Subject: Robot arm for palletizing cable coils

We build packing lines for cable works. Each line ends with two packing machines and two pallets, and at present a person lifts every coil between them. We want a palletizing robot arm, complete with gripper and floor stand. We expect to take 200 a year.

The coils are wrapped in film, 200 mm across and 60 mm thick, with a 120 mm bore (give or take 3 mm), and weigh 3 kg. They lie touching on the pallet, and the film must not be torn. One machine hands them over flat. The other uses a flat chute that tilts up to 30° in any direction. Later products weigh up to 16 kg with the same bore. The arm must hold those in any attitude, but may move them more slowly.

Coil centres lie 600 to 1,500 mm from the middle of the stand, spread over 300° around it. Pallet decks are 150 mm above the floor and stacks end at 1,000 mm. We need one 3 kg coil every 12 seconds over two shifts, each placed within 1 mm.

The stand may cover 700 x 700 mm of concrete floor. Power, signals and air come up through a duct beneath it. Our cabinet has 220 V servo drives and 24 V, and the works air is 6 bar. The tool side must follow ISO 9409-1-50-4-M6, as we own other grippers. Our hoist lifts 250 kg.

The halls are dusty, with some splashing, so we ask for IP54 at the base and wrist. If power or air fails, neither the arm nor the coil may drop. Our fitters must be able to change belts and hoses with the arm standing in the line.

We compare offers on price. Our aim is 24,000 euros for arm, gripper and stand, without the cabinet.

# The design

**1. What the pallet asks of the arm**

The gripper holds a coil 426 mm beyond the tool flange, and the flange is 135 mm from the wrist centre. With the tool down, the wrist centre is therefore 561 mm above the middle of the coil. It works from 741 mm above the floor (bottom layer) to 1,531 mm (top layer).

I put the shoulder axis inside that band, at 560 + 465 = 1,025 mm, and 170 mm ahead of the waist axis. The upper arm is 770 mm long. From elbow to wrist it is √(800² + 140²) = 812 mm.

- Top layer: √(1,582² − 506²) + 170 = 1,669 mm of reach, against 1,500 asked.
- Nearest coil, with the wrist at shoulder height: the elbow folds 69° down, of 75° allowed. In the bottom layer it folds 62°.

At rest, the shoulder's hardest load case is 16 kg with the arm stretched and the tool level. The payload then acts 2,143 mm from the shoulder and gives 336 N m there, before the arm's own weight.

**2. Six axes, because of the tilting chute**

A four-axis palletizer with parallel links keeps its tool level by itself and is cheaper. It cannot follow a chute that tilts in any direction, so it loses. I use a serial arm with waist, shoulder, elbow, roll, bend and flange axes.

**3. Gripping from inside the bore**

Jaws outside the coil need a gap that the pallet doesn't have. Suction cups must seal on ridged film. Three fingers that spread in the bore need neither.

- A 63 mm air cylinder pushes a rod through the stem, and a grooved spool turns the fingers. It meets a 120 mm bore after 9 of its 15 mm, which leaves travel for bore tolerance.
- At 1,680 N of thrust each pad could press with 1,680 / 3 × 35.5 / 42 = 473 N. I count on 414 N after friction. At a friction of 0.5 the pads hold 3 × 0.5 × 414 = 620 N, and 16 kg weigh 157 N. I estimate 345 N when the shoulder comes to speed in 0.35 s. That would leave a factor of 1.8, where friction grippers are normally given 2. The elbow can add to that pull, so with 16 kg the controller holds the coil's acceleration, from all axes together, to (620 / 2 − 157) / 16 = 9.5 m/s². The pull in an emergency stop has to be worked out.
- The fingers end 5 mm above the coil's underside, so they don't touch the chute or the layer below.

**4. Stand and arm as two lifts**

A single tall column would save a joint, but stand and arm together are about 310 kg, over the hoist's limit. So the arm (about 180 kg) bolts to a separate stand (about 130 kg) with four M16 screws on a 270 mm square and two dowels.

The stand is welded from S235: a 590 mm square floor plate, four 90 x 90 x 8 tubes, gussets and two webs. It needs no pattern. The top plate is faced after welding, so the arm stands true.

**5. A waist that turns 330° with cables through it**

A motor on the waist axis is simpler, but it pushes the cables outside, where they would wrap round the base. I use a hollow cycloidal reducer and set the motor 98 mm to one side on a 20:78 spur pair. The total ratio is 36.75 × 3.9 = 143.

The spur pair lies ahead of the reducer, which divides its backlash: 0.08 / 78 / 36.75 × 1,752 = 0.05 mm at the stretched wrist. No second encoder at the output is planned, which helps the price.

The cores hang loose over 480 mm between two clamps on the axis. At 165° they twist by 344° per metre.

**6. A one-sided upper arm**

A forked upper arm needs two aligned bearings at each joint. Cycloidal reducers with their own main bearings allow a single hollow arm on one side. The arm's seats for both reducers lie in one plane and are machined in one set-up. The conduit runs inside.

**7. Wrist motors in the forearm**

Putting the bend and flange motors at the elbow keeps weight back, but needs two long concentric shafts with bearings. I put them crosswise in the forearm, each with one belt. The two motors weigh 3.4 kg and sit about 0.6 m further out, which costs the shoulder 3.4 × 9.81 × 0.6 = 20 N m. I accept that for the price.

The flange drive turns the corner through a pair of spiral mitre gears. Both sides of the forearm use the same cover, gasket and motor plate.

**8. What each axis needs and has**

Needs are for 16 kg at rest, stretched, tool level. They include estimated link weights and are still to be tested.

| Axis | Needs, N m | Rated, N m | Limited by |
|---|---|---|---|
| Shoulder | 943 (840 tool down) | 920 | 2 kW motor: 9.55 × 121 × 0.8 |
| Elbow | 396 | 412 | reducer |
| Roll (tool out sideways) | 103 | 110 | 400 W motor |
| Bend | 103 | 140 | reducer |

The waist carries no weight about its own axis. Nor does the flange axis (34 N m rated), as the coil is centred on it. The waist's reducer bearing allows 2,450 N m of tilt, and I estimate 2,120 N m with the tool down, when the shoulder comes to speed in 0.35 s. The roll bearing is tighter: about 572 of 580 N m. The limit for 16 kg in section 3 is gentler than that ramp, but the roll bearing stays open until the links are weighed.

**9. When power, air or control fails**

- Every motor has a spring brake.
- The air valve grips at rest, and a check valve on the cylinder holds the pressure if a hose fails.
- Steel pins in polyurethane sleeves stop waist, shoulder and elbow just past their range. They stay elastic at the drives' peak torque and bend in a crash. They are then renewed.

**10. Making 200 a year**

- Base and turret: sand-cast ductile iron. Shoulder and elbow don't have to lift them, so stiffness matters more than weight.
- Upper arm, elbow housing, forearm and wrist body: A356 castings, all but the wrist body cored. Die-casting tools would not pay at this volume. Castings need draft, 3 mm of machining stock and openings that carry the cores.
- Covers, cups and cable hood: sand-cast A356.
- Motor, valve and connector plates: laser-cut S235, zinc plated.
- Waist gears: hobbed in toughened 42CrMo4, so the teeth need no quench that would distort them.
- Gripper plates and head: milled 6061-T6.
- Bought: motors, reducers, belts, mitre gears, bearings, seals, cylinder, valve, air union and connectors.

**11. Cables and hoses**

Plugs and the air inlet sit on a plate at the base, above the floor duct. The trunk rises through the waist into a hood. It continues in 31 mm conduit round the turret, through the upper arm and into the elbow. The wrist leads pass through the hollow roll reducer. Tool hoses run outside along the forearm to a rotary union, so the flange can turn without winding them up.

**12. Order of assembly**

1. Weld, machine and paint the stand, then anchor it.
2. Build turret, waist reducer and base as one unit and bolt it down.
3. Fit the waist motor, shoulder drive and upper arm.
4. Build the elbow with its two drives on the bench and screw it on.
5. Build the wrist in the forearm's fork, shim the mitre gears, and fit the forearm.
6. Fit the cable hood, pull in the harnesses, fit the wrist motors and belts, and close the covers.
7. Fit union, gripper and hoses, and set the zeros.

**13. Service in the line**

The brakes sit on the motors, so the gripper is propped before any wrist belt comes off, and that belt's axis is then set again. The bend and flange belts lie under the side covers. For the roll belt, the rear cup, a tie bar, two plug pairs and the motor come off. A spare cell keeps the wrist encoders' counts, so only the roll axis is set again.

**14. Check against the brief**

- Reach, stack height and near coils: met (1,669 mm at the top layer, and 69° of 75° at the elbow).
- 300° spread: met, 330°.
- Chute at 30°: **missed** at the far and near edges. Where the chute leans the tool back toward the arm, the wrist lies 561 × sin 30° = 280 mm further out than the coil. Such a coil may lie at most 1,752 − 280 = 1,472 mm from the middle, and less if the wrist is not at shoulder height. Where it leans the tool away, a coil at 600 mm puts the wrist 150 mm ahead of the shoulder; at shoulder height the folded elbow keeps them 344 mm apart. Clearance to the stand close in is to be tested. Can the chute hold its coils 1,100 to 1,300 mm from the middle and 200 to 900 mm above the floor? If not, the arm needs new lengths and a stronger shoulder drive.
- 16 kg in any attitude: to be tested. With the coil at 1,500 mm the shoulder needs at most 943 − 336 + 157 × 1.33 = 816 N m of its 920. Elbow (396 of 412 N m) and roll (103 of 110 N m) are too close to call until the links are weighed. Stretched with the tool level, which puts the coil 2,313 mm from the middle of the stand, the shoulder is 2.5% over its rating. No coil lies that far out, so the controller bars 16 kg from poses that need over 920 N m. With the tool tilted or level, it also moves 16 kg at three-quarter speed with 1 s ramps.
- 12 s per coil: to be tested. Two 300° swings at 150°/s with 0.35 s ramps take 4.7 s, which leaves 7.3 s for lifting and gripping. For two shifts, motor heat and the life of reducers, belts and twisted cores have to be worked out.
- Placing within 1 mm: to be tested, once the reducers' lost motion and the arm's flexing are added to the spur pair's 0.05 mm.
- Bore of 120 ± 3 mm: met by the stroke, as 1.5 mm a side takes 1.5 × 35.5 / 42 = 1.3 mm of the 6 mm of rod travel left. Pad friction on film, and that the film stays whole: to be tested.
- Stand: met, 590 mm square, with the plugs inside that outline and a duct opening in the plate.
- 250 kg hoist: met by estimate, 180 kg for the heavier lift.
- Tool flange, 220 V, 24 V and 6 bar: met, with four M6 on a 50 mm circle and a 31.5 mm pilot, 220 V motors, 24 V brakes and valve, and a grip reckoned at 6 bar.
- IP54: **missed** so far, as the base's bottom cover has two open 5 mm drain holes, which need filtered drain plugs. Seals, gaskets and glands are in place; to be tested once the plugs are in.
- No drop on failure: provided for by brakes, valve and check valve; to be tested. With 16 kg: **missed** so far. The brakes may stop the arm harder than the controller's limit, so the coil's pull has to be worked out from their torque and the arm's inertia, and compared with the 620 N that the pads hold.
- Belts and hoses changed in the line: met for the belts and the tool hoses. The air hose inside the arm runs with the cable trunk, so changing it is to be tested.
- 200 a year: the processes suit it.
- 24,000 euros: not costed. Sand castings, the welded stand, shared forearm parts and motor encoders alone serve it.

Three things are not in the model that follows: the filtered drain plugs, the new lengths and stronger shoulder drive that the chute may call for, and whatever the emergency stop with 16 kg turns out to need. I won't release it for 16 kg until that stop is settled, nor order casting patterns until the chute's place is known.

design.py (build123d, millimetres) builds the pieces and their assembly, and ends with product, the parts list, where each made piece names the folder of its shop programs. Its other words: bodies: what moves as one, the first standing still; joins: how the copies of a body hold; joints: a tree, each at 0 in the pose drawn; stops: copies that meet at the end of a range; loops: pins that close a linkage; couples: gears, screws, belts and cables; order: each copy with the way it comes from, and how far; show: about six seconds of the product at work; stands: false if it is held, hung or bolted down; mounted: what a wall, door or bench holds; along: threaded on before the wire is fixed; yearly: how many are made in a year; spec: the ratings, loads, sizes and flows of such a product; drives: what moves each axis; tools: tool points with their payload; harnesses: wires and cables with their ends, holds and runs, cut to length. Part 1 of 5:

FILE: design.py
"""Six-axis coil palletizing arm on a welded pedestal, with a bore gripper."""
import functools
import math
from bisect import bisect
from itertools import accumulate
from typing import NamedTuple

from build123d import *


# ---------------------------------------------------------------- Axes and pose
PEDESTAL_H = 560
SHOULDER_X, SHOULDER_Z = 170, 465  # J2 from J1 and from the foot
UPPER_ARM_L = 770  # J2 to J3
UPPER_ARM_Y = -75  # both reducer faces that carry the upper arm
ELBOW_OFFSET = 140  # J3 to J4
FOREARM_L = 800  # J3 to the wrist centre, along J4
FLANGE_L = 135  # wrist centre to tool flange
HEADING, LEAN, DIP = 32, 36, 10  # arm from +x, upper arm from upright, forearm below level
POSE = {"J1": HEADING - 90, "J2": LEAN, "J3": DIP - LEAN, "J4": 0, "J5": 90 - DIP, "J6": 0}
LIMITS = {"J1": (-165, 165), "J2": (-70, 95), "J3": (-85, 75), "J4": (-180, 180), "J5": (-115, 115), "J6": (-360, 360)}

BASE = Pos(0, 0, PEDESTAL_H)
TURRET = BASE * Rot(0, 0, HEADING)
SHOULDER = TURRET * Pos(SHOULDER_X, 0, SHOULDER_Z) * Rot(0, LEAN, 0)
UPPER = SHOULDER * Pos(0, UPPER_ARM_Y, 0) * Rot(0, -90, 0) * Rot(90, 0, 0)
ELBOW = SHOULDER * Pos(0, 0, UPPER_ARM_L) * Rot(0, POSE["J3"], 0) * Pos(0, 0, ELBOW_OFFSET)
FORK = ELBOW * Pos(FOREARM_L, 0, 0)
WRIST = FORK * Rot(0, POSE["J5"], 0)
TOOL = WRIST * Pos(FLANGE_L, 0, 0) * Rot(0, 90, 0)

# ---------------------------------------------------------------- Shop standards and features
DRAFT = 2  # degrees on castings
STOCK = 3  # machining stock on castings
LEAD = 0.6  # lead-in chamfer of pilots and seats
PLAY = 0.05  # a spigot is so much under its H7 bore
PRESS = 0.02  # interference of dowels and bushes
RING_FIT = 0.01  # interference of bearing rings; each bearing also lies between two shoulders
SPOT_FACE = 2  # depth on a cast face
PORT_D, PORT_L = 9.73, 6  # G1/8
PITCH = {PORT_D: 0.907, 3: 0.5, 4: 0.7, 5: 0.8, 6: 1, 8: 1.25, 10: 1.5, 12: 1.75, 16: 2, 32: 1.5}
CLEARANCE = {3: 3.4, 4: 4.5, 5: 5.5, 6: 6.6, 8: 9, 10: 11, 12: 13.5, 16: 17.5}
HEAD = {3: 5.5, 4: 7, 5: 8.5, 6: 10, 8: 13, 10: 16, 12: 18, 16: 24}  # ISO 4762
SOCKET = {3: 2.5, 4: 3, 5: 4, 6: 5, 8: 6, 10: 8, 12: 10, 16: 14}
ZERO_PIN_D, ZERO_SLOT_W = 6, 8  # mastering: at zero a pin passes both links of J1 to J3, and a blade lies in the slots on both sides of J4 to J6
UP, DOWN = (Align.CENTER, Align.CENTER, Align.MIN), (Align.CENTER, Align.CENTER, Align.MAX)
WAYS = {"+X": (1, 0, 0), "-X": (-1, 0, 0), "+Y": (0, 1, 0), "-Y": (0, -1, 0), "+Z": (0, 0, 1), "-Z": (0, 0, -1)}


class Bolts(NamedTuple):
    """A pattern of socket cap screws, class 12.9, set with medium threadlocker: places, thread, length, thickness under the head, depth of the counterbore."""
    at: list
    m: int
    length: int
    grip: float
    sunk: float = 0


class Holes(NamedTuple):
    """Holes into the face `on`; kind is drill, tap or ream."""
    on: Plane
    at: list
    d: float
    depth: float
    kind: str = "drill"
    through: bool = False
    head: float = 0
    sunk: float = 0

    @property
    def drilled(self):
        return self.depth + (0 if self.through or self.kind == "drill" else 3 * PITCH[self.d] if self.kind == "tap" else 1)

    @property
    def core(self):
        return {"drill": self.d, "ream": round(self.d - 0.2, 1), "tap": self.d - PITCH.get(self.d, 0)}[self.kind]


class Bore(NamedTuple):
    """A stepped bore into the face `on`: (diameter, depth, lead-in) for each step; a step with a lead-in is an H7 seat."""
    on: Plane
    steps: list


class Flat(NamedTuple):
    """A machined face on a casting, cleared to `rise` above it; with a corner radius it is a pocket."""
    on: Plane
    w: float
    h: float
    rise: float
    r: float = 0


class Slot(NamedTuple):
    """A round-ended slot along x into the face `on`, with a lead-in."""
    on: Plane
    length: float
    w: float
    depth: float


class Round(NamedTuple):
    """A turned piece along z from `start`: (diameter, to z) for each step outside and inside; a third number tapers the step to that diameter."""
    start: float
    outside: list
    inside: list = []
    edge: float = 0.5


def facing(way, x=0, y=0, z=0):
    return Plane((x, y, z), x_dir=(0, 1, 0) if way[1] == "X" else (1, 0, 0), z_dir=WAYS[way])


def polar(r, angle, about=(0, 0)):
    return about[0] + r * math.cos(math.radians(angle)), about[1] + r * math.sin(math.radians(angle))


def ring(pcd, count, start=0):
    return [polar(pcd / 2, start + 360 * k / count) for k in range(count)]


def corners(w, h):
    return [(-w / 2, -h / 2), (w / 2, -h / 2), (w / 2, h / 2), (-w / 2, h / 2)]


def tapped(on, bolts, through=0):
    return Holes(on, bolts.at, bolts.m, through or math.ceil(bolts.length - bolts.grip + 1.5 * PITCH[bolts.m]), "tap", bool(through))


def cleared(on, bolts, depth=0):
    return Holes(on, bolts.at, CLEARANCE[bolts.m], depth or bolts.grip + bolts.sunk, "drill", True, HEAD[bolts.m] + 1, bolts.sunk)


def zero_slot(on, length, rise):
    return Flat(on, length, ZERO_SLOT_W, rise, 3)


def cut_holes(patterns):
    for h in patterns:
        with Locations(h.on), Locations(*h.at):
            lift = 0.2 * h.through
            with Locations((0, 0, 0.2)):
                Cylinder(h.d / 2, h.depth + 0.2 + lift, align=DOWN, mode=Mode.SUBTRACT)
            if h.drilled > h.depth:
                Cylinder(h.core / 2, h.drilled, align=DOWN, mode=Mode.SUBTRACT)
            if h.sunk:
                with Locations((0, 0, -h.sunk)):
                    Cylinder(h.head / 2, h.sunk + 0.2, align=UP, mode=Mode.SUBTRACT)


def revolved(points, on=Plane.XY, mode=Mode.ADD):
    """Revolves an outline of (r, z) or (r, z, corner radius) about the normal of `on`."""
    section = Plane(on.origin, x_dir=on.x_dir, z_dir=-on.y_dir) * outline(points).face()
    return add(Solid.revolve(section, 360, Axis(on.origin, on.z_dir)), mode=mode)


def outline(points):
    """A polygon of (x, y) or (x, y, corner radius), facing +z."""
    if sum(a[0] * b[1] - b[0] * a[1] for a, b in zip(points, [*points[1:], points[0]])) < 0:
        points = points[::-1]
    with BuildSketch(mode=Mode.PRIVATE) as sketch:
        Polygon(*[p[:2] for p in points], align=None)
        for p in points:
            if len(p) > 2:
                fillet(sketch.vertices().sort_by_distance((*p[:2], 0))[0], p[2])
    return sketch.sketch


def oblong(x0, x1, y0, y1, r):
    return [(x0, y0, r), (x1, y0, r), (x1, y1, r), (x0, y1, r)]


def lobes(a, ra, b, rb):
    """Two circles and their common tangents."""
    way = math.degrees(math.atan2(b[1] - a[1], b[0] - a[0]))
    side = math.degrees(math.acos((ra - rb) / math.dist(a, b)))
    with BuildSketch(mode=Mode.PRIVATE) as sketch:
        with BuildLine():
            first = ThreePointArc(polar(ra, way + side, a), polar(ra, way + 180, a), polar(ra, way - side, a))
            second = ThreePointArc(polar(rb, way - side, b), polar(rb, way, b), polar(rb, way + side, b))
            Line(first @ 1, second @ 0)
            Line(second @ 1, first @ 0)
        make_face()
    return sketch.sketch


def raised(sketch, on, height, taper=0, mode=Mode.ADD):
    """Extrudes a sketch from a plane; a taper narrows it as it goes."""
    face = on * sketch.face()
    return extrude(face if height > 0 else -face, abs(height), taper=taper, mode=mode)


def parted(sketch, on, above, below, mode=Mode.ADD):
    """A cast boss that is drafted to both sides of the parting plane."""
    raised(sketch, on, above, DRAFT, mode)
    raised(sketch, on, -below, DRAFT, mode)


def cut_bores(bores):
    for bore in bores:
        points, top = [(0, 0.2), (bore.steps[0][0] / 2 + bore.steps[0][2], 0.2)], 0
        for d, depth, lead in bore.steps:
            points += [(d / 2 + lead, -top), (d / 2, -top - lead)] if lead else [(d / 2, -top)]
            points.append((d / 2, -depth))
            top = depth
        revolved([*points, (0, -top)], bore.on, Mode.SUBTRACT)


def cut_flats(flats):
    for f in flats:
        raised(outline([(*p, f.r) if f.r else p for p in corners(f.w, f.h)]), f.on, f.rise, mode=Mode.SUBTRACT)


def cut_slots(slots):
    for s in slots:
        with BuildPart(mode=Mode.PRIVATE) as slot:
            for more, depth, taper in ((0, s.depth, 0), (2 * LEAD, LEAD, 45)):
                with BuildSketch():
                    SlotOverall(s.length + more, s.w + more)
                extrude(amount=depth, taper=taper)
        add(s.on.location * Rot(180, 0, 0) * slot.part, mode=Mode.SUBTRACT)


def contour(piece, side):
    """(r, z) along the outside (side 1) or the bore (side -1) of a turned piece, with its edges chamfered."""
    steps, z0, points = piece.outside if side > 0 else piece.inside, piece.start, []
    ends = [(step[0], step[2 if len(step) > 2 else 0]) for step in steps]
    for k, z1 in enumerate(step[1] for step in steps):
        for d, z, way, near in ((ends[k][0], z0, 1, k - 1), (ends[k][1], z1, -1, k + 1)):
            drop = side * (d - ends[near][way > 0]) / 2 if 0 <= near < len(steps) else 9
            c = min(piece.edge, drop / 2)
            points += [(d / 2 - side * c, z), (d / 2, z + way * c)][::way] if drop > 0 and d else [(d / 2, z)]
        z0 = z1
    return points


def turned(piece):
    bore = contour(piece, -1) or [(0, piece.start), (0, piece.outside[-1][1])]
    revolved(contour(piece, 1) + bore[::-1])


def spur_teeth(module, teeth, backlash):
    """The outline of an involute gear, 20 degrees, with a tooth on +x."""
    pitch = module * teeth / 2
    base, root, tip = pitch * math.cos(math.radians(20)), pitch - 1.25 * module, pitch + module
    roll = lambda r: math.tan(a := math.acos(min(base / r, 1))) - a
    half = lambda r: math.degrees((math.pi * module / 2 - backlash) / (2 * pitch) + roll(pitch) - roll(r))
    low = max(base, root)
    with BuildSketch(mode=Mode.PRIVATE) as gear:
        with BuildLine():
            for at in (360 * k / teeth for k in range(teeth)):
                for side in (-1, 1):
                    Spline(*[polar(r, at + side * half(r)) for r in (low + (tip - low) * f for f in (0, 0.15, 0.4, 0.7, 1))])
                    if low > root:
                        Line(polar(root, at + side * half(low)), polar(low, at + side * half(low)))
                ThreePointArc(polar(tip, at - half(tip)), polar(tip, at), polar(tip, at + half(tip)))
                ThreePointArc(polar(root, at + half(low)), polar(root, at + 180 / teeth), polar(root, at + 360 / teeth - half(low)))
        make_face()
    return gear.sketch


# ---------------------------------------------------------------- Lofted skins
def skin_section(x, y0, y1, z0, z1, n, mid, slope, side):
    """The outline across X at x: y0 to y1 wide at height mid, z0 to z1 high. n: 2 an ellipse, 3 full, 6 nearly square; (above, below) if they differ. Both halves lean in from mid by slope, the draft."""
    y, half, edges = (y0 + y1) / 2, (y1 - y0) / 2, []
    for high, power in zip((z1 - mid, z0 - mid), n if isinstance(n, tuple) else (n, n)):
        if abs(high) < 1e-6:
            edges.append(Edge.make_line((x, y1, mid), (x, y0, mid)))
            continue
        lean = min(slope * abs(high), 0.6 * half)
        turns = [k * math.pi / 400 for k in range(401)]
        rise = [abs(math.sin(t)) ** (2 / power) if 0 < k < 400 else 0 for k, t in enumerate(turns)]
        fine = [Vector(x, y + (half - lean * r) * math.copysign(abs(math.cos(t)) ** (2 / power), math.cos(t)), mid + high * r) for t, r in zip(turns, rise)]
        run = [0, *accumulate((b - a).length for a, b in zip(fine, fine[1:]))]
        spots = [(bisect(run, s := run[-1] * k / 12) - 1, s) for k in range(1, 12)]
        points = [fine[0], *(fine[i] + (fine[i + 1] - fine[i]) * ((s - run[i]) / (run[i + 1] - run[i])) for i, s in spots), fine[-1]]
        ways = [Vector(0, -lean, way * high).normalized() * (run[-1] / 12) for way in (1, -1)]
        edges.append(Edge.make_spline(points, ways, parameters=list(range(13)), scale=False))
    return Wire([edges[side < 0], Edge.make_line((x, y0, mid), (x, y1, mid))] if side else edges)


def rounded(s, depth, how):
    """Rows that close the end s over depth: a "dome", a barrel about "y" or "z" (which narrows at its tip, for draft), or "flat" with an edge of that radius."""
    x, y0, y1, z0, z1, n, mid = s
    y, out = (y0 + y1) / 2, []
    for f in (0.12, 0.2, 0.3, 0.4, 0.5, 0.6, 0.7, 0.8, 0.87, 0.93, 0.97, 0.99, 1):
        fy, fz = {"dome": (f, f), "y": (1, f), "z": (f, 1 - (1 - f) ** 4 * 1.3), "flat": (1, 1)}[how]
        edge = abs(depth) * (1 - f) * (how == "flat")
        out.append((x + depth * (1 - math.sqrt(1 - f * f)), y + (y0 - y) * fy + edge, y + (y1 - y) * fy - edge, mid + (z0 - mid) * fz + edge, mid + (z1 - mid) * fz - edge, n, mid))
    return out


def even(rows):
    """Rows at even steps, on curves that pass through the given ones and never overshoot them: a loft through uneven sections bulges."""
    flat = [(*r[:5], *(r[5] if isinstance(r[5], tuple) else (r[5], r[5])), r[6]) for r in rows]
    steps = [math.hypot(b[0] - a[0], max(abs(v - u) for u, v in zip(a[1:5], b[1:5]))) for a, b in zip(flat, flat[1:])]
    rates = [[(v - u) / h for u, v in zip(a, b)] for a, b, h in zip(flat, flat[1:], steps)]
    slopes = [rates[0], *([2 * p * q / (p + q) if p * q > 0 else 0 for p, q in zip(a, b)] for a, b in zip(rates, rates[1:])), rates[-1]]
    out, count = [], min(max(round(sum(steps) / 15), 20), 40)
    for i in range(count):
        s, k = i * sum(steps) / (count - 1), 0
        while k < len(steps) - 1 and s > steps[k]:
            s, k = s - steps[k], k + 1
        t, h = s / steps[k], steps[k]
        r = [(1 + 2 * t) * (1 - t) ** 2 * a + t * (1 - t) ** 2 * h * p + t * t * (3 - 2 * t) * b + t * t * (t - 1) * h * q for a, b, p, q in zip(flat[k], flat[k + 1], slopes[k], slopes[k + 1])]
        out.append((*r[:5], (r[5], r[6]), r[7]))
    return out


def laid(rows, wall, start, end, past):
    rows = [(*r[:5], r[5] if len(r) > 5 else 2.5, r[6] if len(r) > 6 else (r[3] + r[4]) / 2) for r in rows]
    if wall:
        slope = lambda k, i: (rows[min(k + 1, len(rows) - 1)][i] - rows[max(k - 1, 0)][i]) / (rows[min(k + 1, len(rows) - 1)][0] - rows[max(k - 1, 0)][0])
        rows = [(r[0], *(r[i] + wall * math.hypot(1, slope(k, i)) * (1 if i % 2 else -1) for i in range(1, 5)), *r[5:]) for k, r in enumerate(rows)]
    for way, how in ((1, start), (-1, end)):
        first, rest = (rows[0], rows[1:]) if way > 0 else (rows[-1], rows[-2::-1])
        first = (first[0] + way * (wall if how else -past * bool(wall)), *first[1:])
        rows = ((rounded(first, way * max(how[0] - wall, 1), how[1]) if how else [first]) + rest)[::way]
    return even(rows)


def body(rows, wall=0.0, start=None, end=None, side=0, past=1.0, draft=1.5, at=Plane.XY):
    """A smooth solid along X through rows (x, y0, y1, z0, z1, n, mid); n and mid may be left off; mid = z0 (a flat bottom) is for solid bodies with square or dome ends only.
    start, end: (depth, "dome", "y", "z" or "flat") closes that end inside the first or last x, round or with an edge radius, and the next row lies further in than depth; None cuts it square and leaves it open.
    With wall: the room inside, which runs past an open end. side: 1 or -1 gives only what lies above or below mid; a room then reaches 1 past it, so that a half shell is the one less the other. at: where X, Y and Z lie."""
    rows = [(*r[:6], r[6] - side * bool(wall)) for r in laid(rows, wall, start, end, past)]
    near = [(rows[max(k - 1, 0)], rows[min(k + 1, len(rows) - 1)]) for k in range(len(rows))]
    steep = [min(math.hypot(1, max(abs(b[1] - a[1]), abs(b[2] - a[2])) / (b[0] - a[0])), 4) for a, b in near]
    return Solid.make_loft([at * skin_section(*r, math.tan(math.radians(draft)) * s, side) for r, s in zip(rows, steep)])


# ---------------------------------------------------------------- Bought drive units
class Servo(NamedTuple):
    """An AC servo motor: face on z = 0, shaft along +z, sockets on the +y side."""
    name: str
    side: int
    length: int
    pilot: int
    pcd: int
    m: int
    screw: int
    flange: int
    shaft: int
    shaft_l: int
    key: int
    grams: int
    plugs: tuple
    plug_way: str

    @property
    def bolts(self):
        return Bolts(ring(self.pcd, 4, 45), self.m, self.screw, self.flange)


class Reducer(NamedTuple):
    """A reducer: its flange seats on z = 0, its body goes `depth` below, its output face lies at z = `out_z`. A dowel (place, diameter) clocks the link on that face."""
    name: str
    ratio: float
    od: int
    body: int
    depth: float
    out_d: int
    out_z: int
    bore: int
    hub: int
    case: Bolts
    output: Bolts
    input: Bolts
    grams: tuple
    dowel: tuple


class StopPin(NamedTuple):
    """A hard stop: its shank is pressed into a socket below z = 0, and above a collar it wears a polyurethane buffer."""
    d: int
    shank: int
    socket: int
    collar: int
    buffer_d: int
    buffer_l: int


SERVO_PILOT_H, SERVO_SHOULDER = 3, 4
BRAKED = "24 V spring brake, 17-bit multi-turn encoder"
WAIST_MOTOR = Servo(f"AC servo motor 100 frame, 220 V 1.5 kW 4.9 N m 3000 rpm, 4500 at most, {BRAKED}", 100, 240, 95, 115, 8, 25, 11, 19, 40, 6, 6500, ("M23", "M17"), "+Z")
SHOULDER_MOTOR = Servo(f"AC servo motor 130 frame, 220 V 2 kW 9.55 N m 2000 rpm, 3000 at most, {BRAKED}", 130, 200, 110, 145, 8, 25, 13, 22, 55, 6, 9500, ("M23", "M17"), "+X")
ELBOW_MOTOR = Servo(f"AC servo motor 80 frame, 220 V 1 kW 3.18 N m 3000 rpm, 5000 at most, {BRAKED}", 80, 175, 70, 90, 6, 18, 9, 19, 35, 6, 3600, ("Mini-Fit 2x3", "Micro-Fit 2x4"), "+Z")
WRIST_MOTOR = Servo(f"AC servo motor 60 frame, 220 V 400 W 1.27 N m 3000 rpm, 6000 at most, {BRAKED}", 60, 119, 50, 70, 5, 12, 7, 14, 25, 5, 1500, ("Mini-Fit 2x3", "Micro-Fit 2x4"), "+X")
BEND_MOTOR = WRIST_MOTOR._replace(name=f"AC servo motor 60 frame, 220 V 600 W 1.91 N m 3000 rpm, 6000 at most, {BRAKED}", length=137, grams=1900, plug_way="+Z")
CENTRE = [(0, 0)]
INPUT_GEAR_L, SEALING_WASHER = 38, (6.7, 11, 1)  # the screw through each input gear has a sealing washer, which keeps the grease from keyway and motor
INPUT_GEAR_BOLT = Bolts(CENTRE, 6, 50, INPUT_GEAR_L + SEALING_WASHER[2])
WAIST_CASE_HOLES = 14  # the two beside the pinion take no screw
WAIST_REDUCER = Reducer("hollow cycloidal reducer size 100C, 36.75 to 1, 980 N m, tilting moment 2450 N m", 36.75, 250, 199, 10, 176, 54, 53, 74,
                        Bolts([at for k, at in enumerate(ring(233, WAIST_CASE_HOLES)) if k not in (10, 11)], 10, 35, 20), Bolts(ring(146, 9), 12, 40, 22), Bolts(ring(63, 6), 5, 20, 10),
                        (7800, 11200, 500), (polar(73, 20), 10))
SHOULDER_REDUCER = Reducer("cycloidal reducer size 125N, 121 to 1, 1225 N m", 121, 221, 186, 34, 160, 50, 0, 40,
                           Bolts(ring(204, 16, 11.25), 10, 35, 20), Bolts(ring(130, 12, 15), 10, 40, 23), INPUT_GEAR_BOLT, (5600, 7850, 450), (polar(65, 0), 10))
ELBOW_REDUCER = Reducer("cycloidal reducer size 42N, 164 to 1, 412 N m", 164, 159, 133, 28, 118, 37, 0, 30,
                        Bolts(ring(146, 16, 11.25), 6, 30, 16), Bolts(ring(92, 9), 10, 40, 23), INPUT_GEAR_BOLT, (2500, 3600, 200), (polar(46, 20), 10))
ROLL_REDUCER = Reducer("strain wave reducer size 32, hollow shaft, crossed roller output, 80 to 1, 118 N m, tilting moment 580 N m", 80, 147, 115, 32, 100, 25, 36, 52,
                       Bolts(ring(132, 12), 5, 20, 11), Bolts(ring(66, 16), 5, 20, 10), Bolts(ring(44, 6), 3, 8, 3.5), (3000, 900, 240), (polar(43, 0), 6))
BEND_REDUCER = Reducer("strain wave reducer size 25, high torque, hollow shaft, crossed roller output, 100 to 1, 140 N m on average", 100, 115, 90, 27.5, 76, 21, 29, 42,
                       Bolts(ring(102, 12, 15), 4, 14, 5, 4), Bolts(ring(60, 12, 15)[1:-1], 5, 14, 7), Bolts(ring(35.5, 6), 3, 8, 3.5),
                       (1500, 470, 125), (polar(30, 0), 4))  # no output screws where the mitre gear goes in
TWIST_REDUCER = Reducer("strain wave reducer size 20, hollow shaft, crossed roller output, 80 to 1, 34 N m, tilting moment 187 N m", 80, 95, 75, 28.5, 62, 20, 21, 34,
                        Bolts(ring(85, 12, 15), 4, 16, 8), Bolts(ring(48, 8, 22.5), 4, 16, 9, 5), Bolts(ring(27.5, 6), 3, 8, 3.5), (980, 290, 110), (polar(24, 0), 4))
OUTPUT_PILOT = 3  # each link takes so much of its reducer's output in a recess
WAVE_INPUT = 6  # a strain wave unit's input end stands so far out of its body
# The stop pins stay elastic at the drives' peak torque. In a crash they bend by some 20 degrees, take up 650 and 180 J, and are drawn by their thread and renewed
MAIN_STOP, ELBOW_STOP, STOP_COLLAR_H, STOP_FIT = StopPin(24, 24, 36, 32, 40, 40), StopPin(16, 20, 36, 26, 30, 28), 2, 0.04  # the shanks are ground, H7/r6
GREASE_PLUG = Bolts(CENTRE, PORT_D, 8, 0)  # DIN 908 G1/8
O_CORD, O_GROOVE, O_Z, FACE_RING_D, WAIST_RING_D = 2, (1.6, 2.7), -5, 72, 118  # O-rings are squeezed by a fifth
O_LEAD_L, O_LEAD_ANGLE = 1.5, 20  # lead-in of the sleeve's O-ring seat, ISO 3601-2
SLOT_FLOAT, SLOT_FIT = 1, 0.02  # the dowels of J1 to J3 stand in radial slots, F7 wide: the pilot alone centres the link, and the dowel only clocks it
GASKET_T, GASKET_SET = 1.5, 1.2  # as cut and as squeezed
EARTH_BOLT = Bolts(CENTRE, 5, 10, 1)  # set dry, on a toothed washer and bare metal
CONDUIT_D, TRUNK_D, VALVE_BRANCH_D, HOLDER_H, HOLDER_W = 31, 21, 9, 28, 20
HOLDER_BOLTS = Bolts([(0, -25), (0, 25)], 5, 45, 35)
HOSE_PACK_D, HOSE_HOLDER_H = 13, 20
HOSE_HOLDER_BOLTS = Bolts([(0, -18), (0, 18)], 4, 12, 7)


def output_dowel(seat, unit, through=0):
    """The dowel's hole in the link that lies on a reducer's output."""
    (x, y), d = unit.dowel
    face = Plane(seat.offset(unit.out_z).origin, x_dir=seat.x_dir, z_dir=-seat.z_dir)
    return Holes(face, [(x, -y)], d, through or d + 1, "ream", bool(through))


def dowel_slot(seat, unit):
    """The same, drawn out along the radius."""
    hole = output_dowel(seat, unit)
    middle = hole.on.from_local_coords(hole.at[0])
    return Slot(Plane(middle, x_dir=middle - hole.on.origin, z_dir=hole.on.z_dir), hole.d + 2 * SLOT_FLOAT, hole.d + SLOT_FIT, hole.depth)


# ---------------------------------------------------------------- Base
FOOT_W, FOOT_T, FOOT_R = 350, 26, 40
FOOT_BOLTS = Bolts(corners(270, 270), 16, 45, 27)
FOOT_DOWELS, FOOT_DOWEL_D = [(-152, 70), (152, 70)], 12
DRUM_D, DRUM_TOP_D, DRUM_H, DRUM_WALL = 248, 238, 245, 11
WAIST_SEAT_Z = 278  # the turret lies on the waist reducer's flange here
WAIST_SEAT = facing("-Z", z=WAIST_SEAT_Z)
BASE_TOP = WAIST_SEAT_Z - WAIST_REDUCER.out_z
BASE_CEILING = BASE_TOP - WAIST_REDUCER.output.grip
BOX_W, BOX_Y, BOX_H, BOX_SLOPE = 204, -178, 126, 28  # connector box, and the angle of its roof
PANEL = facing("-Y", 0, BOX_Y, 64)
WINDOW_W, WINDOW_H = 160, 88
PANEL_T = 5
PANEL_BOLTS = Bolts(corners(176, 84), 5, 14, PANEL_T + GASKET_SET)
RIB = [(110, 20), (168, 20), (166, 32), (110, 115)]
SLEEVE_D = 50
SLEEVE_SEAT, SLEEVE_RING_D, SLEEVE_RING_Z = facing("-Z", z=BASE_CEILING), SLEEVE_D + 2 * O_GROOVE[0], BASE_CEILING + O_LEAD_L  # a collar of the sleeve holds the O-ring past the lead-in
SLEEVE_BOLTS = Bolts(ring(66, 4), 5, 12, 5)
BOTTOM_SEAT, BOTTOM_D, BOTTOM_T = facing("-Z", z=11), 254, 5
BOTTOM_BOLTS = Bolts(ring(240, 4, 45), 5, 12, BOTTOM_T)
BASE_FIXTURE = Holes(facing("+Z", z=FOOT_T), corners(310, 80), 8.5, FOOT_T + STOCK, through=True)  # they hold the casting on the mill
STOP_LUG_W, STOP_LUG_Y, STOP_LUG_Z = 40, -176, (118, 226)  # the waist's stop pin meets this rib
WAIST_ZERO_R, ZERO_EAR_H = 144, 20
DRAIN_R, DRAIN = 47, facing("-X", -117, 0, 213)  # old grease leaves under the waist reducer
WEEP = facing("+Y", 0, DRUM_TOP_D / 2 + 1, BASE_TOP + OUTPUT_PILOT + 3)  # drains the well round the reducer
BASE_EARTH = facing("-Z", 0, -50, BASE_CEILING)
BASE_FLATS = [Flat(facing("-Z"), 380, 380, STOCK + 1), Flat(facing("+Z", z=DRUM_H), 280, 280, STOCK + 1), Flat(PANEL, BOX_W + 4, 140, 9), Flat(facing("-X", DRAIN.origin.X, 0, BASE_TOP), 64, 46, 5)]
BASE_BORES = [Bore(facing("+Z", z=DRUM_H), [(WAIST_REDUCER.body + 4, DRUM_H - BASE_TOP - OUTPUT_PILOT, 0), (WAIST_REDUCER.out_d, DRUM_H - BASE_TOP, LEAD), (SLEEVE_D, DRUM_H - BASE_CEILING + 4, LEAD)]),
              Bore(facing("-Z", z=BASE_CEILING - STOCK), [(168, STOCK, 0), (SLEEVE_RING_D, STOCK + O_LEAD_L + O_GROOVE[1], 0)]), Bore(facing("-Z"), [(BOTTOM_D + 2, BOTTOM_SEAT.origin.Z, 0)])]
BASE_HOLES = [Holes(facing("+Z", z=FOOT_T), FOOT_BOLTS.at, CLEARANCE[16], FOOT_T, "drill", True, 34, SPOT_FACE), Holes(facing("+Z", z=FOOT_T), FOOT_DOWELS, FOOT_DOWEL_D, FOOT_T, "ream", True),
              cleared(facing("+Z", z=BASE_TOP), WAIST_REDUCER.output), tapped(SLEEVE_SEAT, SLEEVE_BOLTS), tapped(PANEL, PANEL_BOLTS),
              tapped(BOTTOM_SEAT, BOTTOM_BOLTS), tapped(BASE_EARTH, EARTH_BOLT), Holes(facing("+Z", 0, -WAIST_ZERO_R, STOP_LUG_Z[1]), CENTRE, ZERO_PIN_D, 10, "ream"),
              Holes(facing("+Z", -DRAIN_R, 0, BASE_TOP), CENTRE, 6, BASE_TOP - DRAIN.origin.Z)]
BASE_SLOTS = [dowel_slot(WAIST_SEAT, WAIST_REDUCER)]
BASE_SIDE_HOLES = [tapped(DRAIN, GREASE_PLUG), Holes(DRAIN, CENTRE, 8, -DRAIN.origin.X - DRAIN_R + 4), Holes(WEEP, CENTRE, 5, 20, through=True)]


@functools.cache
def base_skin():
    with BuildPart() as skin:
        raised(outline(oblong(-FOOT_W / 2, FOOT_W / 2, -FOOT_W / 2, FOOT_W / 2, FOOT_R)), Plane.XY.offset(-STOCK), FOOT_T + STOCK, DRAFT)
        fillet(skin.edges().group_by(Axis.Z)[-1], 5)
        revolved([(0, 10), (DRUM_D / 2 + 22, 10), (DRUM_D / 2 + 22, FOOT_T - 1), (DRUM_D / 2, FOOT_T + 3, 18), (DRUM_TOP_D / 2, DRUM_H + STOCK), (0, DRUM_H + STOCK)])
        with BuildPart() as box:
            raised(outline(oblong(-BOX_W / 2, BOX_W / 2, BOX_Y - 5.5, -30, 11)), Plane.XY.offset(-STOCK), 210, 1.5)
            split(bisect_by=Plane(Pos(0, BOX_Y, BOX_H) * Rot(BOX_SLOPE, 0, 0)), keep=Keep.BOTTOM)
            fillet(box.faces().sort_by(Axis.Z)[-1].edges(), 4)
        fillet(skin.edges(Select.NEW), 6)
        raised(outline(oblong(-STOP_LUG_W / 2, STOP_LUG_W / 2, STOP_LUG_Y, -100, 8)), Plane.XY.offset(STOP_LUG_Z[0]), STOP_LUG_Z[1] - STOP_LUG_Z[0], DRAFT)
        fillet(skin.edges(Select.NEW), 6)
        for angle in (0, 90, 180):
            with BuildPart() as rib:
                turn = Plane(Rot(0, 0, angle))
                raised(outline(oblong(100, 180, -9, 9, 5)), turn.offset(RIB[0][1]), 100, DRAFT)
                raised(outline(RIB), Plane(Rot(0, 0, angle) * Rot(90, 0, 0)).offset(-12), 24, mode=Mode.INTERSECT)
    return skin.part


@functools.cache
def base_room():
    with BuildPart() as room:
        low, high = DRUM_D / 2 - DRUM_WALL + 1, DRUM_TOP_D / 2 - DRUM_WALL + 1
        revolved([(0, -STOCK - 1), (low, -STOCK - 1), (high, BASE_CEILING - STOCK, 16), (0, BASE_CEILING - STOCK)])
        raised(outline(oblong(-WINDOW_W / 2, WINDOW_W / 2, -WINDOW_H / 2, WINDOW_H / 2, 6)), PANEL.offset(12), -140)
    return room.part


def casting(skin, room, flats, bores, holes):
    """A cored casting, faced, bored, drilled and tapped."""
    with BuildPart() as piece:
        add(skin)
        if room:
            add(room, mode=Mode.SUBTRACT)
        cut_flats(flats)
        cut_bores(bores)
        cut_holes(holes)
    return piece.part


def make_base():
    with BuildPart() as base:
        add(casting(base_skin(), base_room(), BASE_FLATS, BASE_BORES, [*BASE_HOLES, *BASE_SIDE_HOLES, BASE_FIXTURE]))
        cut_slots(BASE_SLOTS)
        with Locations(SLEEVE_SEAT):
            Cone(SLEEVE_RING_D / 2, SLEEVE_RING_D / 2 + O_LEAD_L * math.tan(math.radians(O_LEAD_ANGLE)), O_LEAD_L, align=DOWN, mode=Mode.SUBTRACT)
    return base.part


# ---------------------------------------------------------------- Turret
TURRET_D, TURRET_Z, TURRET_TOP = 266, 248, 334
GEAR_MODULE, WHEEL_TEETH, PINION_TEETH, BACKLASH = 2, 78, 20, 0.04
PINION_Y = GEAR_MODULE * (WHEEL_TEETH + PINION_TEETH) / 2
DECK_W, DECK_Z, DECK_Y = 120, 354, 157
WAIST_MOTOR_SEAT = facing("+Z", 0, PINION_Y, DECK_Z)
GEAR_ROOM_D, GEAR_ROOM_TOP = 170, 314
WHEEL_BEARING, WHEEL_BEARING_Z, WHEEL_FLOAT = (80, 100, 10), 317, 0.5  # 6816, pressed on the centre gear; its outer ring slides into an H7 seat and floats, as the reducer locates the gear
SLEEVE_SEAL, PINION_SEAL, SHOULDER_SEAL, ELBOW_SEAL = (50, 72, 8), (45, 62, 8), (40, 62, 7), (30, 47, 7)  # DIN 3760
PINION_SEAL_DEPTH, SLEEVE_SEAL_Z, SLEEVE_TOP = 16, 330, 364
STANDPIPE_D, STANDPIPE_Z, STANDPIPE_RIM = 60, SLEEVE_SEAL_Z + SLEEVE_SEAL[2], 3  # it rises from the sleeve's seal into the cable hood
J2 = (SHOULDER_X, SHOULDER_Z)
SHOULDER_D, SKIRT_Y, SHOULDER_MOTOR_Y = 252, -66, 32
SHOULDER_SEAT = facing("-Y", SHOULDER_X, UPPER_ARM_Y + SHOULDER_REDUCER.out_z, SHOULDER_Z)
SHOULDER_MOTOR_SEAT = facing("+Y", SHOULDER_X, SHOULDER_MOTOR_Y, SHOULDER_Z)
CHEEK_IN, CHEEK_OUT = -36, -62
CHEEK = [(-108, 312), (-84, 418, 40), (88, 558), (120, 465), (110, 312)]
NECK = [(54, 300), (50, 465), (170, 465), (196, 352), (118, 300)]
SHOULDER_STOPS, STOP_BOSS_R, STOP_BOSS_Y = [polar(185, 194.5, J2), polar(156, -50.5, J2)], 25, -73
WAIST_STOP, WAIST_LUG_W = facing("-Z", 153, 0, TURRET_Z), 52
SHOULDER_ZERO, ELBOW_ZERO = polar(118, 17), polar(88, 160)  # along and across the upper arm, from J2 and J3
HOOD_SEAT, HOOD_BOLTS = facing("+Z", -84, 5, 388), Bolts([(0, -13), (0, 13)], 6, 20, 8)
SHOULDER_HOLDER = facing("-Y", -52, -94, 378)
DECK_FACE = facing("+Y", 0, DECK_Y - STOCK, 322)
BRANCH_HOLDER = facing("+Y", *(DECK_FACE.origin - Vector(30, 0, 0)))
SKIRT_DEPTH = SHOULDER_SEAT.origin.Y - SKIRT_Y
GREASE_PORTS = [facing("+Y", 0, DECK_FACE.origin.Y, 300), facing("+Y", SHOULDER_X, SHOULDER_MOTOR_Y, SHOULDER_Z - 80)]  # inlets; each outlet lies beyond its reducer
TURRET_FIXTURE = [Holes(facing("-Y", y=CHEEK_OUT), [(-20, 378), (22, 378), (12, 470)], 8.5, CHEEK_IN - CHEEK_OUT, through=True),
                  Holes(facing("-Y", y=-WAIST_LUG_W / 2), [(WAIST_STOP.origin.X, 301)], 6.6, WAIST_LUG_W, through=True),
                  Holes(facing("+Z", z=TURRET_TOP + 2), [polar(112, k * 360 / WAIST_CASE_HOLES) for k in (1.5, 5.5, 10.5, 11.5)], 8.5, TURRET_TOP - WAIST_SEAT_Z + 2, through=True)]  # they hold the casting on the mill
LIFTING_THREADS = TURRET_FIXTURE[2]._replace(d=10, depth=22, kind="tap", through=False)  # for the transport eyes
TURRET_FLATS = [Flat(facing("-Z", 12, 0, TURRET_Z), 344, 280, 10), Flat(facing("+Z", -6, 106, DECK_Z), 118, 122, 9, 11), Flat(HOOD_SEAT, 48, 80, 5, 11),
                Flat(facing("-Y", SHOULDER_X, SKIRT_Y, SHOULDER_Z), 254, 254, STOCK + 1, 126), Flat(SHOULDER_HOLDER, 34, 84, STOCK + 1, 11), Flat(DECK_FACE, 124, 110, 8)]
TURRET_BORES = [Bore(facing("-Z", z=TURRET_Z), [(WAIST_REDUCER.od + 2, WAIST_SEAT_Z - TURRET_Z, 0), (WAIST_REDUCER.body, WAIST_SEAT_Z - TURRET_Z + WAIST_REDUCER.depth + 1, LEAD)]),
                Bore(facing("-Z", z=GEAR_ROOM_TOP), [(WHEEL_BEARING[1], WHEEL_BEARING_Z + WHEEL_BEARING[2] + WHEEL_FLOAT - GEAR_ROOM_TOP, LEAD), (94, SLEEVE_SEAL_Z - GEAR_ROOM_TOP, 0),
                                                     (SLEEVE_SEAL[1], STANDPIPE_Z + STANDPIPE_RIM - GEAR_ROOM_TOP, LEAD), (STANDPIPE_D, SLEEVE_TOP - GEAR_ROOM_TOP, LEAD)]),
                Bore(WAIST_MOTOR_SEAT, [(WAIST_MOTOR.pilot, 4, LEAD), (PINION_SEAL[1], PINION_SEAL_DEPTH, LEAD), (50, DECK_Z - GEAR_ROOM_TOP + 1, 0)]),
                Bore(SHOULDER_SEAT.offset(SKIRT_DEPTH), [(SHOULDER_REDUCER.od + 3, SKIRT_DEPTH, 0), (SHOULDER_REDUCER.body, SKIRT_DEPTH + SHOULDER_REDUCER.depth + 2, LEAD)]),
                Bore(SHOULDER_MOTOR_SEAT.offset(STOCK), [(206, STOCK, 0), (SHOULDER_MOTOR.pilot, STOCK + 4, LEAD), (SHOULDER_SEAL[1], STOCK + 15, LEAD), (48, STOCK + 26, 0)])]
TURRET_HOLES = [tapped(WAIST_SEAT, WAIST_REDUCER.case), Holes(WAIST_STOP, CENTRE, MAIN_STOP.shank, MAIN_STOP.socket, "ream"), tapped(WAIST_MOTOR_SEAT, WAIST_MOTOR.bolts),
                tapped(HOOD_SEAT, HOOD_BOLTS), tapped(SHOULDER_SEAT, SHOULDER_REDUCER.case), tapped(SHOULDER_HOLDER, HOLDER_BOLTS), tapped(SHOULDER_MOTOR_SEAT, SHOULDER_MOTOR.bolts),
                *(Holes(facing("-Y", y=STOP_BOSS_Y - SPOT_FACE), [at], MAIN_STOP.shank, CHEEK_IN - STOP_BOSS_Y + SPOT_FACE, "ream", through, MAIN_STOP.buffer_d + 2, SPOT_FACE) for at, through in zip(SHOULDER_STOPS, (True, False))),
                tapped(BRANCH_HOLDER, HOSE_HOLDER_BOLTS), tapped(GREASE_PORTS[0], GREASE_PLUG), Holes(GREASE_PORTS[0], CENTRE, 6, 32, through=True), tapped(GREASE_PORTS[1], GREASE_PLUG, 24),
                Holes(facing("-Z", -WAIST_ZERO_R, 0, TURRET_Z), CENTRE, ZERO_PIN_D, ZERO_EAR_H, "ream", True),
                Holes(SHOULDER_SEAT.offset(SKIRT_DEPTH), [(-SHOULDER_ZERO[1], SHOULDER_ZERO[0])], ZERO_PIN_D, 10, "ream")]


@functools.cache
def turret_skin():
    with BuildPart() as skin:
        with BuildPart() as drum:  # its ends fall away from the parting
            revolved([(0, TURRET_Z - 10), (TURRET_D / 2, TURRET_Z - 10), (TURRET_D / 2, TURRET_TOP + 4, 14), (0, TURRET_TOP + 4)])
            raised(outline([(0, TURRET_Z - 5.5), (140, TURRET_Z - 2), (140, TURRET_TOP - 2), (0, TURRET_TOP + 2), (-140, TURRET_TOP - 2), (-140, TURRET_Z - 2)]), facing("+X", -140), 280, mode=Mode.INTERSECT)
        with BuildPart() as cheek:
            raised(outline(CHEEK), facing("-Y", y=CHEEK_IN), CHEEK_IN - CHEEK_OUT, DRAFT)
            fillet(cheek.edges().group_by(Axis.Y)[0], 8)
        with BuildPart() as neck:
            parted(outline(NECK), Plane.XZ, -CHEEK_OUT - 4, 22)
            fillet(neck.edges().group_by(Axis.Y)[0] + neck.edges().group_by(Axis.Y)[-1], 8)
        r, back = SHOULDER_D / 2, SHOULDER_MOTOR_Y + STOCK
        revolved([(0, SKIRT_Y - STOCK), (r - 2.5, SKIRT_Y - STOCK), (r, 0), (r - 1, back - 9, 20), (102, back - 4), (101, back), (0, back)], facing("+Y", SHOULDER_X, 0, SHOULDER_Z))
        with BuildPart() as deck:  # carries the waist motor
            parted(outline(oblong(-DECK_W / 2, DECK_W / 2, 272, DECK_Z + 8, 14)), Plane.XZ, 44, DECK_Y)
            fillet(deck.edges().group_by(Axis.Y)[-1], 5)
        parted(outline(oblong(115, WAIST_STOP.origin.X + WAIST_LUG_W / 2, TURRET_Z - STOCK, 312, 3)), Plane.XZ, WAIST_LUG_W / 2, WAIST_LUG_W / 2)
        parted(outline(oblong(-WAIST_ZERO_R - 10, -120, TURRET_Z - STOCK, TURRET_Z + ZERO_EAR_H, 3)), Plane.XZ, 10, 10)
        parted(lobes(polar(105, -50, J2), 38, SHOULDER_STOPS[1], STOP_BOSS_R + 4), Plane.XZ, -CHEEK_OUT, 6)  # ear of the forward stop
        fillet(skin.edges(Select.NEW), 4)
        for x, z in SHOULDER_STOPS:
            revolved([(0, 0), (STOP_BOSS_R, 0), (STOP_BOSS_R - 0.5, 15), (0, 15)], facing("-Y", x, STOP_BOSS_Y - SPOT_FACE + 15, z))
        x, _, z = HOOD_SEAT.origin
        parted(outline(oblong(x - 13, x + 13, 320, z + STOCK, 3)), Plane.XZ, 40, 38)
        x, y, z = SHOULDER_HOLDER.origin
        raised(outline(oblong(x - 14, x + 14, 320, z + 36, 8)), facing("-Y", y=CHEEK_OUT + 10), CHEEK_OUT + 10 - y + STOCK, DRAFT)
    return skin.part


@functools.cache
def turret_room():
    with BuildPart() as room:  # for the centre gear and its pinion
        floor = WAIST_SEAT_Z + WAIST_REDUCER.depth
        revolved([(0, floor - 6), (GEAR_ROOM_D / 2 + 1, floor - 6), (GEAR_ROOM_D / 2, GEAR_ROOM_TOP, 3), (0, GEAR_ROOM_TOP)])
        revolved([(0, floor), (28, floor, 3), (27, GEAR_ROOM_TOP, 1), (0, GEAR_ROOM_TOP)], facing("+Z", 0, PINION_Y))
    return room.part


def make_turret():
    return casting(turret_skin(), turret_room(), TURRET_FLATS, TURRET_BORES, [*TURRET_HOLES, *TURRET_FIXTURE, LIFTING_THREADS])


# ---------------------------------------------------------------- Upper arm: x from J2 to J3, z away from the reducers
ARM_PARTING = 26
ARM_ROWS = [(x, -w, w, z0, z1, (n, 6), ARM_PARTING) for x, w, z0, z1, n in [
    (-110, 110, 3, 44, 6), (45, 106, 3, 64, 4.5), (115, 87, 4, 92, 3.4), (190, 74, 4, 94, 3), (290, 63, 4, 86, 3), (420, 56, 4, 78, 3),
    (520, 59, 4, 81, 3), (600, 67, 4, 88, 3.2), (680, 76, 3, 66, 4), (740, 83, 3, 47, 5.5), (854, 84, 3, 42, 6)]]
ARM_ROOM_ROWS = [(x, -w, w, z0, z1, (3, 4), 30) for x, w, z0, z1 in [
    (82, 64, 19, 68), (120, 71, 15, 82), (190, 62, 15, 84), (290, 51, 15, 76), (420, 44, 15, 68), (520, 47, 15, 71), (600, 55, 15, 79), (660, 56, 15, 63), (706, 50, 19, 46)]]
THRUST_RING_T, THRUST_RING_W = 5, 20  # steel under the hub screws' heads
HUB_T = SHOULDER_REDUCER.output.grip - THRUST_RING_T
HUB_FLOOR = HUB_T + STOCK
SCOOPS = [((0, 0), 92, (92, 0), 54), ((UPPER_ARM_L, 0), 66, (640, 0), 46)]
ARM_HOLDERS = [facing("+Z", 98, 0, 25), facing("+Z", 632, 0, 33)]
ARM_PADS = [oblong(-14, 14, -35, 35, 11), oblong(-14, 76, -66, 66, 6)]  # under the holders; the second spans the arm from wall to wall, and takes the stop's bush
ARM_HUBS = [(0, SHOULDER_REDUCER), (UPPER_ARM_L, ELBOW_REDUCER)]
ELBOW_STOP_SEAT, ELBOW_BOSS_R = facing("-Z", UPPER_ARM_L - 115, 0, -OUTPUT_PILOT), 30
# The pin bends at 26 kN; its steel bush then presses on the casting with 125 MPa, against a yield of 165
STOP_BUSH_D, STOP_BUSH_L, STOP_BUSH_RIM = 44, ARM_HOLDERS[1].origin.Z + OUTPUT_PILOT, (48, 2)
STOP_BUSH_FIT = 0.07  # ground, H7/t6: it stays tight in the warm aluminium
ARM_EARTH = facing("+Z", 0, 24, HUB_T)
HUB_OUTLETS = [facing("+Z", x, 0, HUB_T) for x, _ in ARM_HUBS]  # for the old grease of J2 and J3
ARM_DRAINS = Holes(facing("-Z"), [(x, y) for x in (128, 606) for y in (-16, 16)], 8.5, 24, through=True)  # they also hold the casting on the mill
ARM_FLATS = [Flat(ELBOW_STOP_SEAT, 2 * ELBOW_BOSS_R + 8, 2 * ELBOW_BOSS_R + 8, STOCK + 1), *(Flat(facing("-Z", x, 0, -OUTPUT_PILOT), unit.out_d + 24, unit.out_d + 24, STOCK + 1) for x, unit in ARM_HUBS), *(Flat(pad, 30, 72, STOCK + 1, 11) for pad in ARM_HOLDERS)]
ARM_BORES = [*(Bore(facing("-Z", x, 0, -OUTPUT_PILOT), [(unit.out_d, OUTPUT_PILOT, LEAD)]) for x, unit in ARM_HUBS),
             *(Bore(facing("+Z", x, 0, HUB_FLOOR), [(unit.out_d - 4, STOCK, 0)]) for x, unit in ARM_HUBS), Bore(ELBOW_STOP_SEAT, [(STOP_BUSH_D, STOP_BUSH_L + STOCK + 1, LEAD)])]
ARM_SLOTS = [dowel_slot(facing("+Z", x, 0, -unit.out_z), unit) for x, unit in ARM_HUBS]
ARM_HOLES = [*(cleared(facing("-Z", x), unit.output, HUB_T) for x, unit in ARM_HUBS),
             *(tapped(pad, HOLDER_BOLTS) for pad in ARM_HOLDERS), *(tapped(port, GREASE_PLUG, HUB_T) for port in HUB_OUTLETS), tapped(ARM_EARTH, EARTH_BOLT),
             *(Holes(facing("-Z", hub + x, y), CENTRE, ZERO_PIN_D, pad.origin.Z + STOCK, "ream", True) for (hub, _), (x, y), pad in zip(ARM_HUBS, (SHOULDER_ZERO, ELBOW_ZERO), ARM_HOLDERS))]


@functools.cache
def upper_arm_skin():
    with BuildPart() as skin:
        add(body(ARM_ROWS, start=(ARM_ROWS[0][2], "z"), end=(ARM_ROWS[-1][2], "z"), draft=DRAFT))
        for x, r, blend in [*((x, unit.out_d / 2 + 7, 10) for x, unit in ARM_HUBS), (ELBOW_STOP_SEAT.origin.X, ELBOW_BOSS_R, 6)]:
            revolved([(0, -OUTPUT_PILOT - STOCK), (r, -OUTPUT_PILOT - STOCK), (r + 6, 18), (0, 18)], facing("+Z", x))
            fillet(skin.edges(Select.NEW), blend)
    return skin.part


@functools.cache
def upper_arm_scoops():
    with BuildPart() as scoops:  # the conduit goes in and out here, and the hub screws are reached
        for scoop in SCOOPS:
            raised(lobes(*scoop), Plane.XY.offset(HUB_FLOOR), 105, DRAFT)
        fillet(scoops.edges().group_by(Axis.Z)[0], 5)
    return scoops.part


@functools.cache
def upper_arm_room():
    with BuildPart() as room:
        add(body(ARM_ROOM_ROWS, draft=DRAFT))
        add(upper_arm_scoops())
        for pad, shape in zip(ARM_HOLDERS, ARM_PADS):
            height = pad.origin.Z - 5
            raised(outline(shape), pad.offset(-height), height + STOCK, DRAFT, Mode.SUBTRACT)
    return room.part


def make_upper_arm():
    with BuildPart() as arm:
        add(casting(upper_arm_skin(), upper_arm_room(), ARM_FLATS, ARM_BORES, [*ARM_HOLES, ARM_DRAINS]))
        cut_slots(ARM_SLOTS)
    return arm.part


# ---------------------------------------------------------------- Elbow housing: x along J4, J3 below the origin
J3 = (0, -ELBOW_OFFSET)
ELBOW_ROWS = [(x, z0, z1, -w, w, n, 0) for x, z0, z1, w, n in [
    (-70, -46, 113, 78, 2.6), (-50, -47, 113, 78, 2.6), (15, -68, 113, 79, 2.5), (50, -79, 107, 81, 2.3), (75, -82, 91, 82, 2.1), (96, -81, 82, 81, 2)]]

ELBOW_ROOM_ROWS = [(x, z0, z1, -w, w, n, 0) for x, z0, z1, w, n in [(-72, -38, 106, 70, 2.6), (-50, -39, 106, 70, 2.6), (15, -55, 106, 70, 2.5), (45, -61, 100, 69, 2.4)]]
ELBOW_REAR, ELBOW_FRONT = facing("-X", -60), facing("+X", 86)
ROLL_SEAT = facing("+X", 70)
ELBOW_D, ELBOW_SKIRT_Y, ELBOW_CUP_Y = 182, -68, 62
ELBOW_SEAT = facing("-Y", 0, UPPER_ARM_Y + ELBOW_REDUCER.out_z, -ELBOW_OFFSET)
ELBOW_MOTOR_SEAT = facing("+Y", 0, 10, -ELBOW_OFFSET)
ELBOW_CUP_SEAT = facing("+Y", 0, ELBOW_CUP_Y, -ELBOW_OFFSET)
ELBOW_NECK = [(-52, -10), (-52, -110), (58, -110), (58, -10)]
ELBOW_LUGS, ELBOW_LUG_Y = [oblong(80, 122, -151, -123, 4), oblong(-125, -72, -132, -104, 4)], -58  # the stop pin meets them past each end of the range
ELBOW_ZERO_BOSS = facing("-Y", -ELBOW_ZERO[1], 0, ELBOW_ZERO[0] - ELBOW_OFFSET)
JUNCTION, JUNCTION_Y, JUNCTION_Z = (-56, 18), -82, 120  # the boss that takes the conduit and carries the valve
CONDUIT_SEAT = facing("-Y", -19, JUNCTION_Y, 60)
CONDUIT_FLANGE_BOLTS = Bolts(corners(46, 46), 4, 12, 6)
VALVE_SEAT = facing("+Z", -19, 0, JUNCTION_Z)
VALVE_SPACER_H, VALVE_PLATE_T = 15, 5
VALVE_PLATE_BOLTS = Bolts([(1, -35), (20, -35)], 6, 30, VALVE_SPACER_H + VALVE_PLATE_T)
OUTLET, OUTLET_D = facing("+Z", -32, -52, JUNCTION_Z), 20  # air hose and valve lead come out here
BELT_PITCH, BELT_W, BELT_MIDDLE = 5, 9, 20  # HTD 5M; its middle from the motor's face
PULLEY_TEETH, ROLL_PULLEY_TEETH, BEND_PULLEY_TEETH = 30, 44, 36
ROLL_MOTOR_Z = 66.6  # for a belt of 64 teeth
ROLL_SLACK, ROLL_TAKE_UP = 5, 1.5  # the motor slides down to free the belt's teeth, and up to tension it
ROLL_MOTOR_FACE = facing("+X", 10.5, 0, ROLL_MOTOR_Z)
BELT_WINDOW = Holes(facing("+Y", ROLL_MOTOR_FACE.origin.X + BELT_MIDDLE, 81, 24), CENTRE, 32, 15, "tap", True, 40, 4)  # a finger guides the J4 belt here, and its tension is checked
MOTOR_PLATE_T = 5
MOTOR_PLATE_BOLTS = Bolts(corners(82, 20), 5, 14, MOTOR_PLATE_T)
ROLL_PLATE_SEAT = facing("-X", ROLL_MOTOR_FACE.origin.X + MOTOR_PLATE_T, 0, ROLL_MOTOR_Z)
FORK_TIE_X, TIE_Z, TIE_TONGUE = -367, -12.5, 24  # a cast bar in the forearm, with a tongue that the wrist cables are tied to
TIE_BAR_W, TIE_BAR_T, TIE_BAR_Z, TONGUE_W, TONGUE_L, TONGUE_BEND = 12, 3, -20, 10, 40, 8  # in the elbow the bar is screwed on, and comes off for the belt
TIE_BAR_SEAT = facing("-X", ELBOW_REAR.origin.X, 0, TIE_BAR_Z)
TIE_BAR_BOLTS = Bolts([(-46, 0), (46, 0)], 4, 12, TIE_BAR_T)
CUP_LUG = 8  # both cups are set on flange sealant
ELBOW_CUP_BOLTS = Bolts(ring(150, 4, 45), 4, 16, CUP_LUG)
ROLL_CUP_BOLTS = Bolts([(-71, -32), (71, -32), (0, 39)], 4, 16, CUP_LUG)
ELBOW_SKIRT_DEPTH, ROLL_SKIRT_DEPTH = ELBOW_SEAT.origin.Y - ELBOW_SKIRT_Y, ELBOW_FRONT.origin.X - ROLL_SEAT.origin.X
ELBOW_WELL = ELBOW_CUP_Y - ELBOW_MOTOR_SEAT.origin.Y
ELBOW_GREASE = Holes(facing("-X", -ELBOW_D / 2, -11.5, -ELBOW_OFFSET - 15), CENTRE, PORT_D, 14, "tap", False, 16, 4)  # inlet
ELBOW_FLATS = [Flat(facing("-X", ELBOW_REAR.origin.X, 0, 34), 184, 166, 12, 11), Flat(facing("+X", ELBOW_FRONT.origin.X, 0, 4), 176, 180, 12, 11),
               Flat(ELBOW_SEAT.offset(ELBOW_SKIRT_DEPTH), 198, 198, STOCK + 0.5, 98), Flat(ELBOW_CUP_SEAT, 176, 176, STOCK + 0.5, 87),
               Flat(facing("-Y", -19, JUNCTION_Y, 70), 80, 112, STOCK + 1), Flat(facing("+Z", -19, -30, JUNCTION_Z), 80, 120, 7), Flat(ROLL_PLATE_SEAT, 106, 50, STOCK + 1, 11)]
ROLL_ZERO = zero_slot(facing("+Z", ELBOW_FRONT.origin.X - 2, 0, 83), 20, 10)
ELBOW_BORES = [Bore(ELBOW_SEAT.offset(ELBOW_SKIRT_DEPTH), [(ELBOW_REDUCER.od + 3, ELBOW_SKIRT_DEPTH, 0), (ELBOW_REDUCER.body, ELBOW_SKIRT_DEPTH + ELBOW_REDUCER.depth + 2, LEAD)]),
               Bore(ELBOW_CUP_SEAT, [(136, ELBOW_WELL, 0), (ELBOW_MOTOR.pilot, ELBOW_WELL + 4, LEAD), (ELBOW_SEAL[1], ELBOW_WELL + 14, LEAD), (38, ELBOW_WELL + 19, 0)]),
               Bore(ELBOW_FRONT, [(ROLL_REDUCER.od + 3, ROLL_SKIRT_DEPTH, 0), (ROLL_REDUCER.body, ROLL_SKIRT_DEPTH + ROLL_REDUCER.depth + 1, LEAD)]),
               Bore(CONDUIT_SEAT, [(42, 18, 0)])]
ELBOW_HOLES = [tapped(ELBOW_SEAT, ELBOW_REDUCER.case), tapped(CONDUIT_SEAT, CONDUIT_FLANGE_BOLTS),
               tapped(ELBOW_MOTOR_SEAT, ELBOW_MOTOR.bolts), tapped(ELBOW_CUP_SEAT, ELBOW_CUP_BOLTS), tapped(ROLL_SEAT, ROLL_REDUCER.case),
               tapped(ELBOW_REAR, ROLL_CUP_BOLTS), tapped(TIE_BAR_SEAT, TIE_BAR_BOLTS), tapped(ROLL_PLATE_SEAT, MOTOR_PLATE_BOLTS), tapped(VALVE_SEAT, VALVE_PLATE_BOLTS, 10), Holes(OUTLET, CENTRE, OUTLET_D, 10, through=True),
               ELBOW_GREASE, Holes(ELBOW_GREASE.on, CENTRE, 6, 28, through=True), BELT_WINDOW, Holes(ELBOW_ZERO_BOSS.offset(-ELBOW_SKIRT_Y), CENTRE, ZERO_PIN_D, 10, "ream")]


@functools.cache
def elbow_skin():
    with BuildPart() as skin:
        add(body(ELBOW_ROWS, draft=DRAFT, at=Plane.XZ))
        rear, front = ELBOW_REAR.origin.X - STOCK, ELBOW_FRONT.origin.X + STOCK
        raised(outline([(rear - 3, 0), (rear, -90), (front, -90), (front + 3, 0), (front, 90), (rear, 90)]), Plane.XY.offset(-100), 230, mode=Mode.INTERSECT)
        with BuildPart() as neck:
            parted(outline([(*p, 18) for p in ELBOW_NECK]), Plane.XZ, 54, 56)
            fillet(neck.edges().group_by(Axis.Y)[0] + neck.edges().group_by(Axis.Y)[-1], 12)
        fillet(skin.edges(Select.NEW), 10)
        with BuildPart() as junction:
            parted(outline(oblong(*JUNCTION, 20, JUNCTION_Z + 6, 12)), Plane.XZ, STOCK - JUNCTION_Y, 22)
            fillet(junction.edges().group_by(Axis.Y)[-1], 6)
        fillet(skin.edges(Select.NEW), 10)
        r = ELBOW_D / 2
        revolved([(0, ELBOW_SKIRT_Y - STOCK), (r - 2.5, ELBOW_SKIRT_Y - STOCK), (r, 0), (r - 7, ELBOW_CUP_Y + STOCK), (0, ELBOW_CUP_Y + STOCK)], facing("+Y", z=-ELBOW_OFFSET))
        for lug in ELBOW_LUGS:
            parted(outline(lug), Plane.XZ, -ELBOW_LUG_Y, 4)
        revolved([(0, -4), (9.8, -4), (10, 0), (7.5, STOCK - ELBOW_SKIRT_Y), (0, STOCK - ELBOW_SKIRT_Y)], ELBOW_ZERO_BOSS)
    return skin.part


@functools.cache
def elbow_room():
    with BuildPart() as room:
        add(body(ELBOW_ROOM_ROWS, draft=DRAFT, at=Plane.XZ))
        raised(outline(oblong(JUNCTION[0] + 10, JUNCTION[1] - 10, 32, JUNCTION_Z - 10, 3)), facing("-Y", y=-24), 46)
        raised(outline(oblong(-38, 30, 14, 46, 12)), Plane.XY.offset(-90), 85)  # cable way to the elbow motor
        for side in (-1, 1):  # ledges for the roll motor's plate
            raised(outline(oblong(side * 58 - 25, side * 58 + 25, -19, 19, 6)), ROLL_PLATE_SEAT.offset(STOCK), -35, mode=Mode.SUBTRACT)
        with Locations(ELBOW_REAR.offset(15)), Locations(*ROLL_CUP_BOLTS.at):
            Cylinder(7, 32, align=DOWN, mode=Mode.SUBTRACT)
        for x, y in TIE_BAR_BOLTS.at:
            raised(lobes((x, y), 7, (1.35 * x, y + 12), 12), TIE_BAR_SEAT.offset(15), -32, mode=Mode.SUBTRACT)
    return room.part


def make_elbow_housing():
    return casting(elbow_skin(), elbow_room(), [*ELBOW_FLATS, ROLL_ZERO], ELBOW_BORES, ELBOW_HOLES)
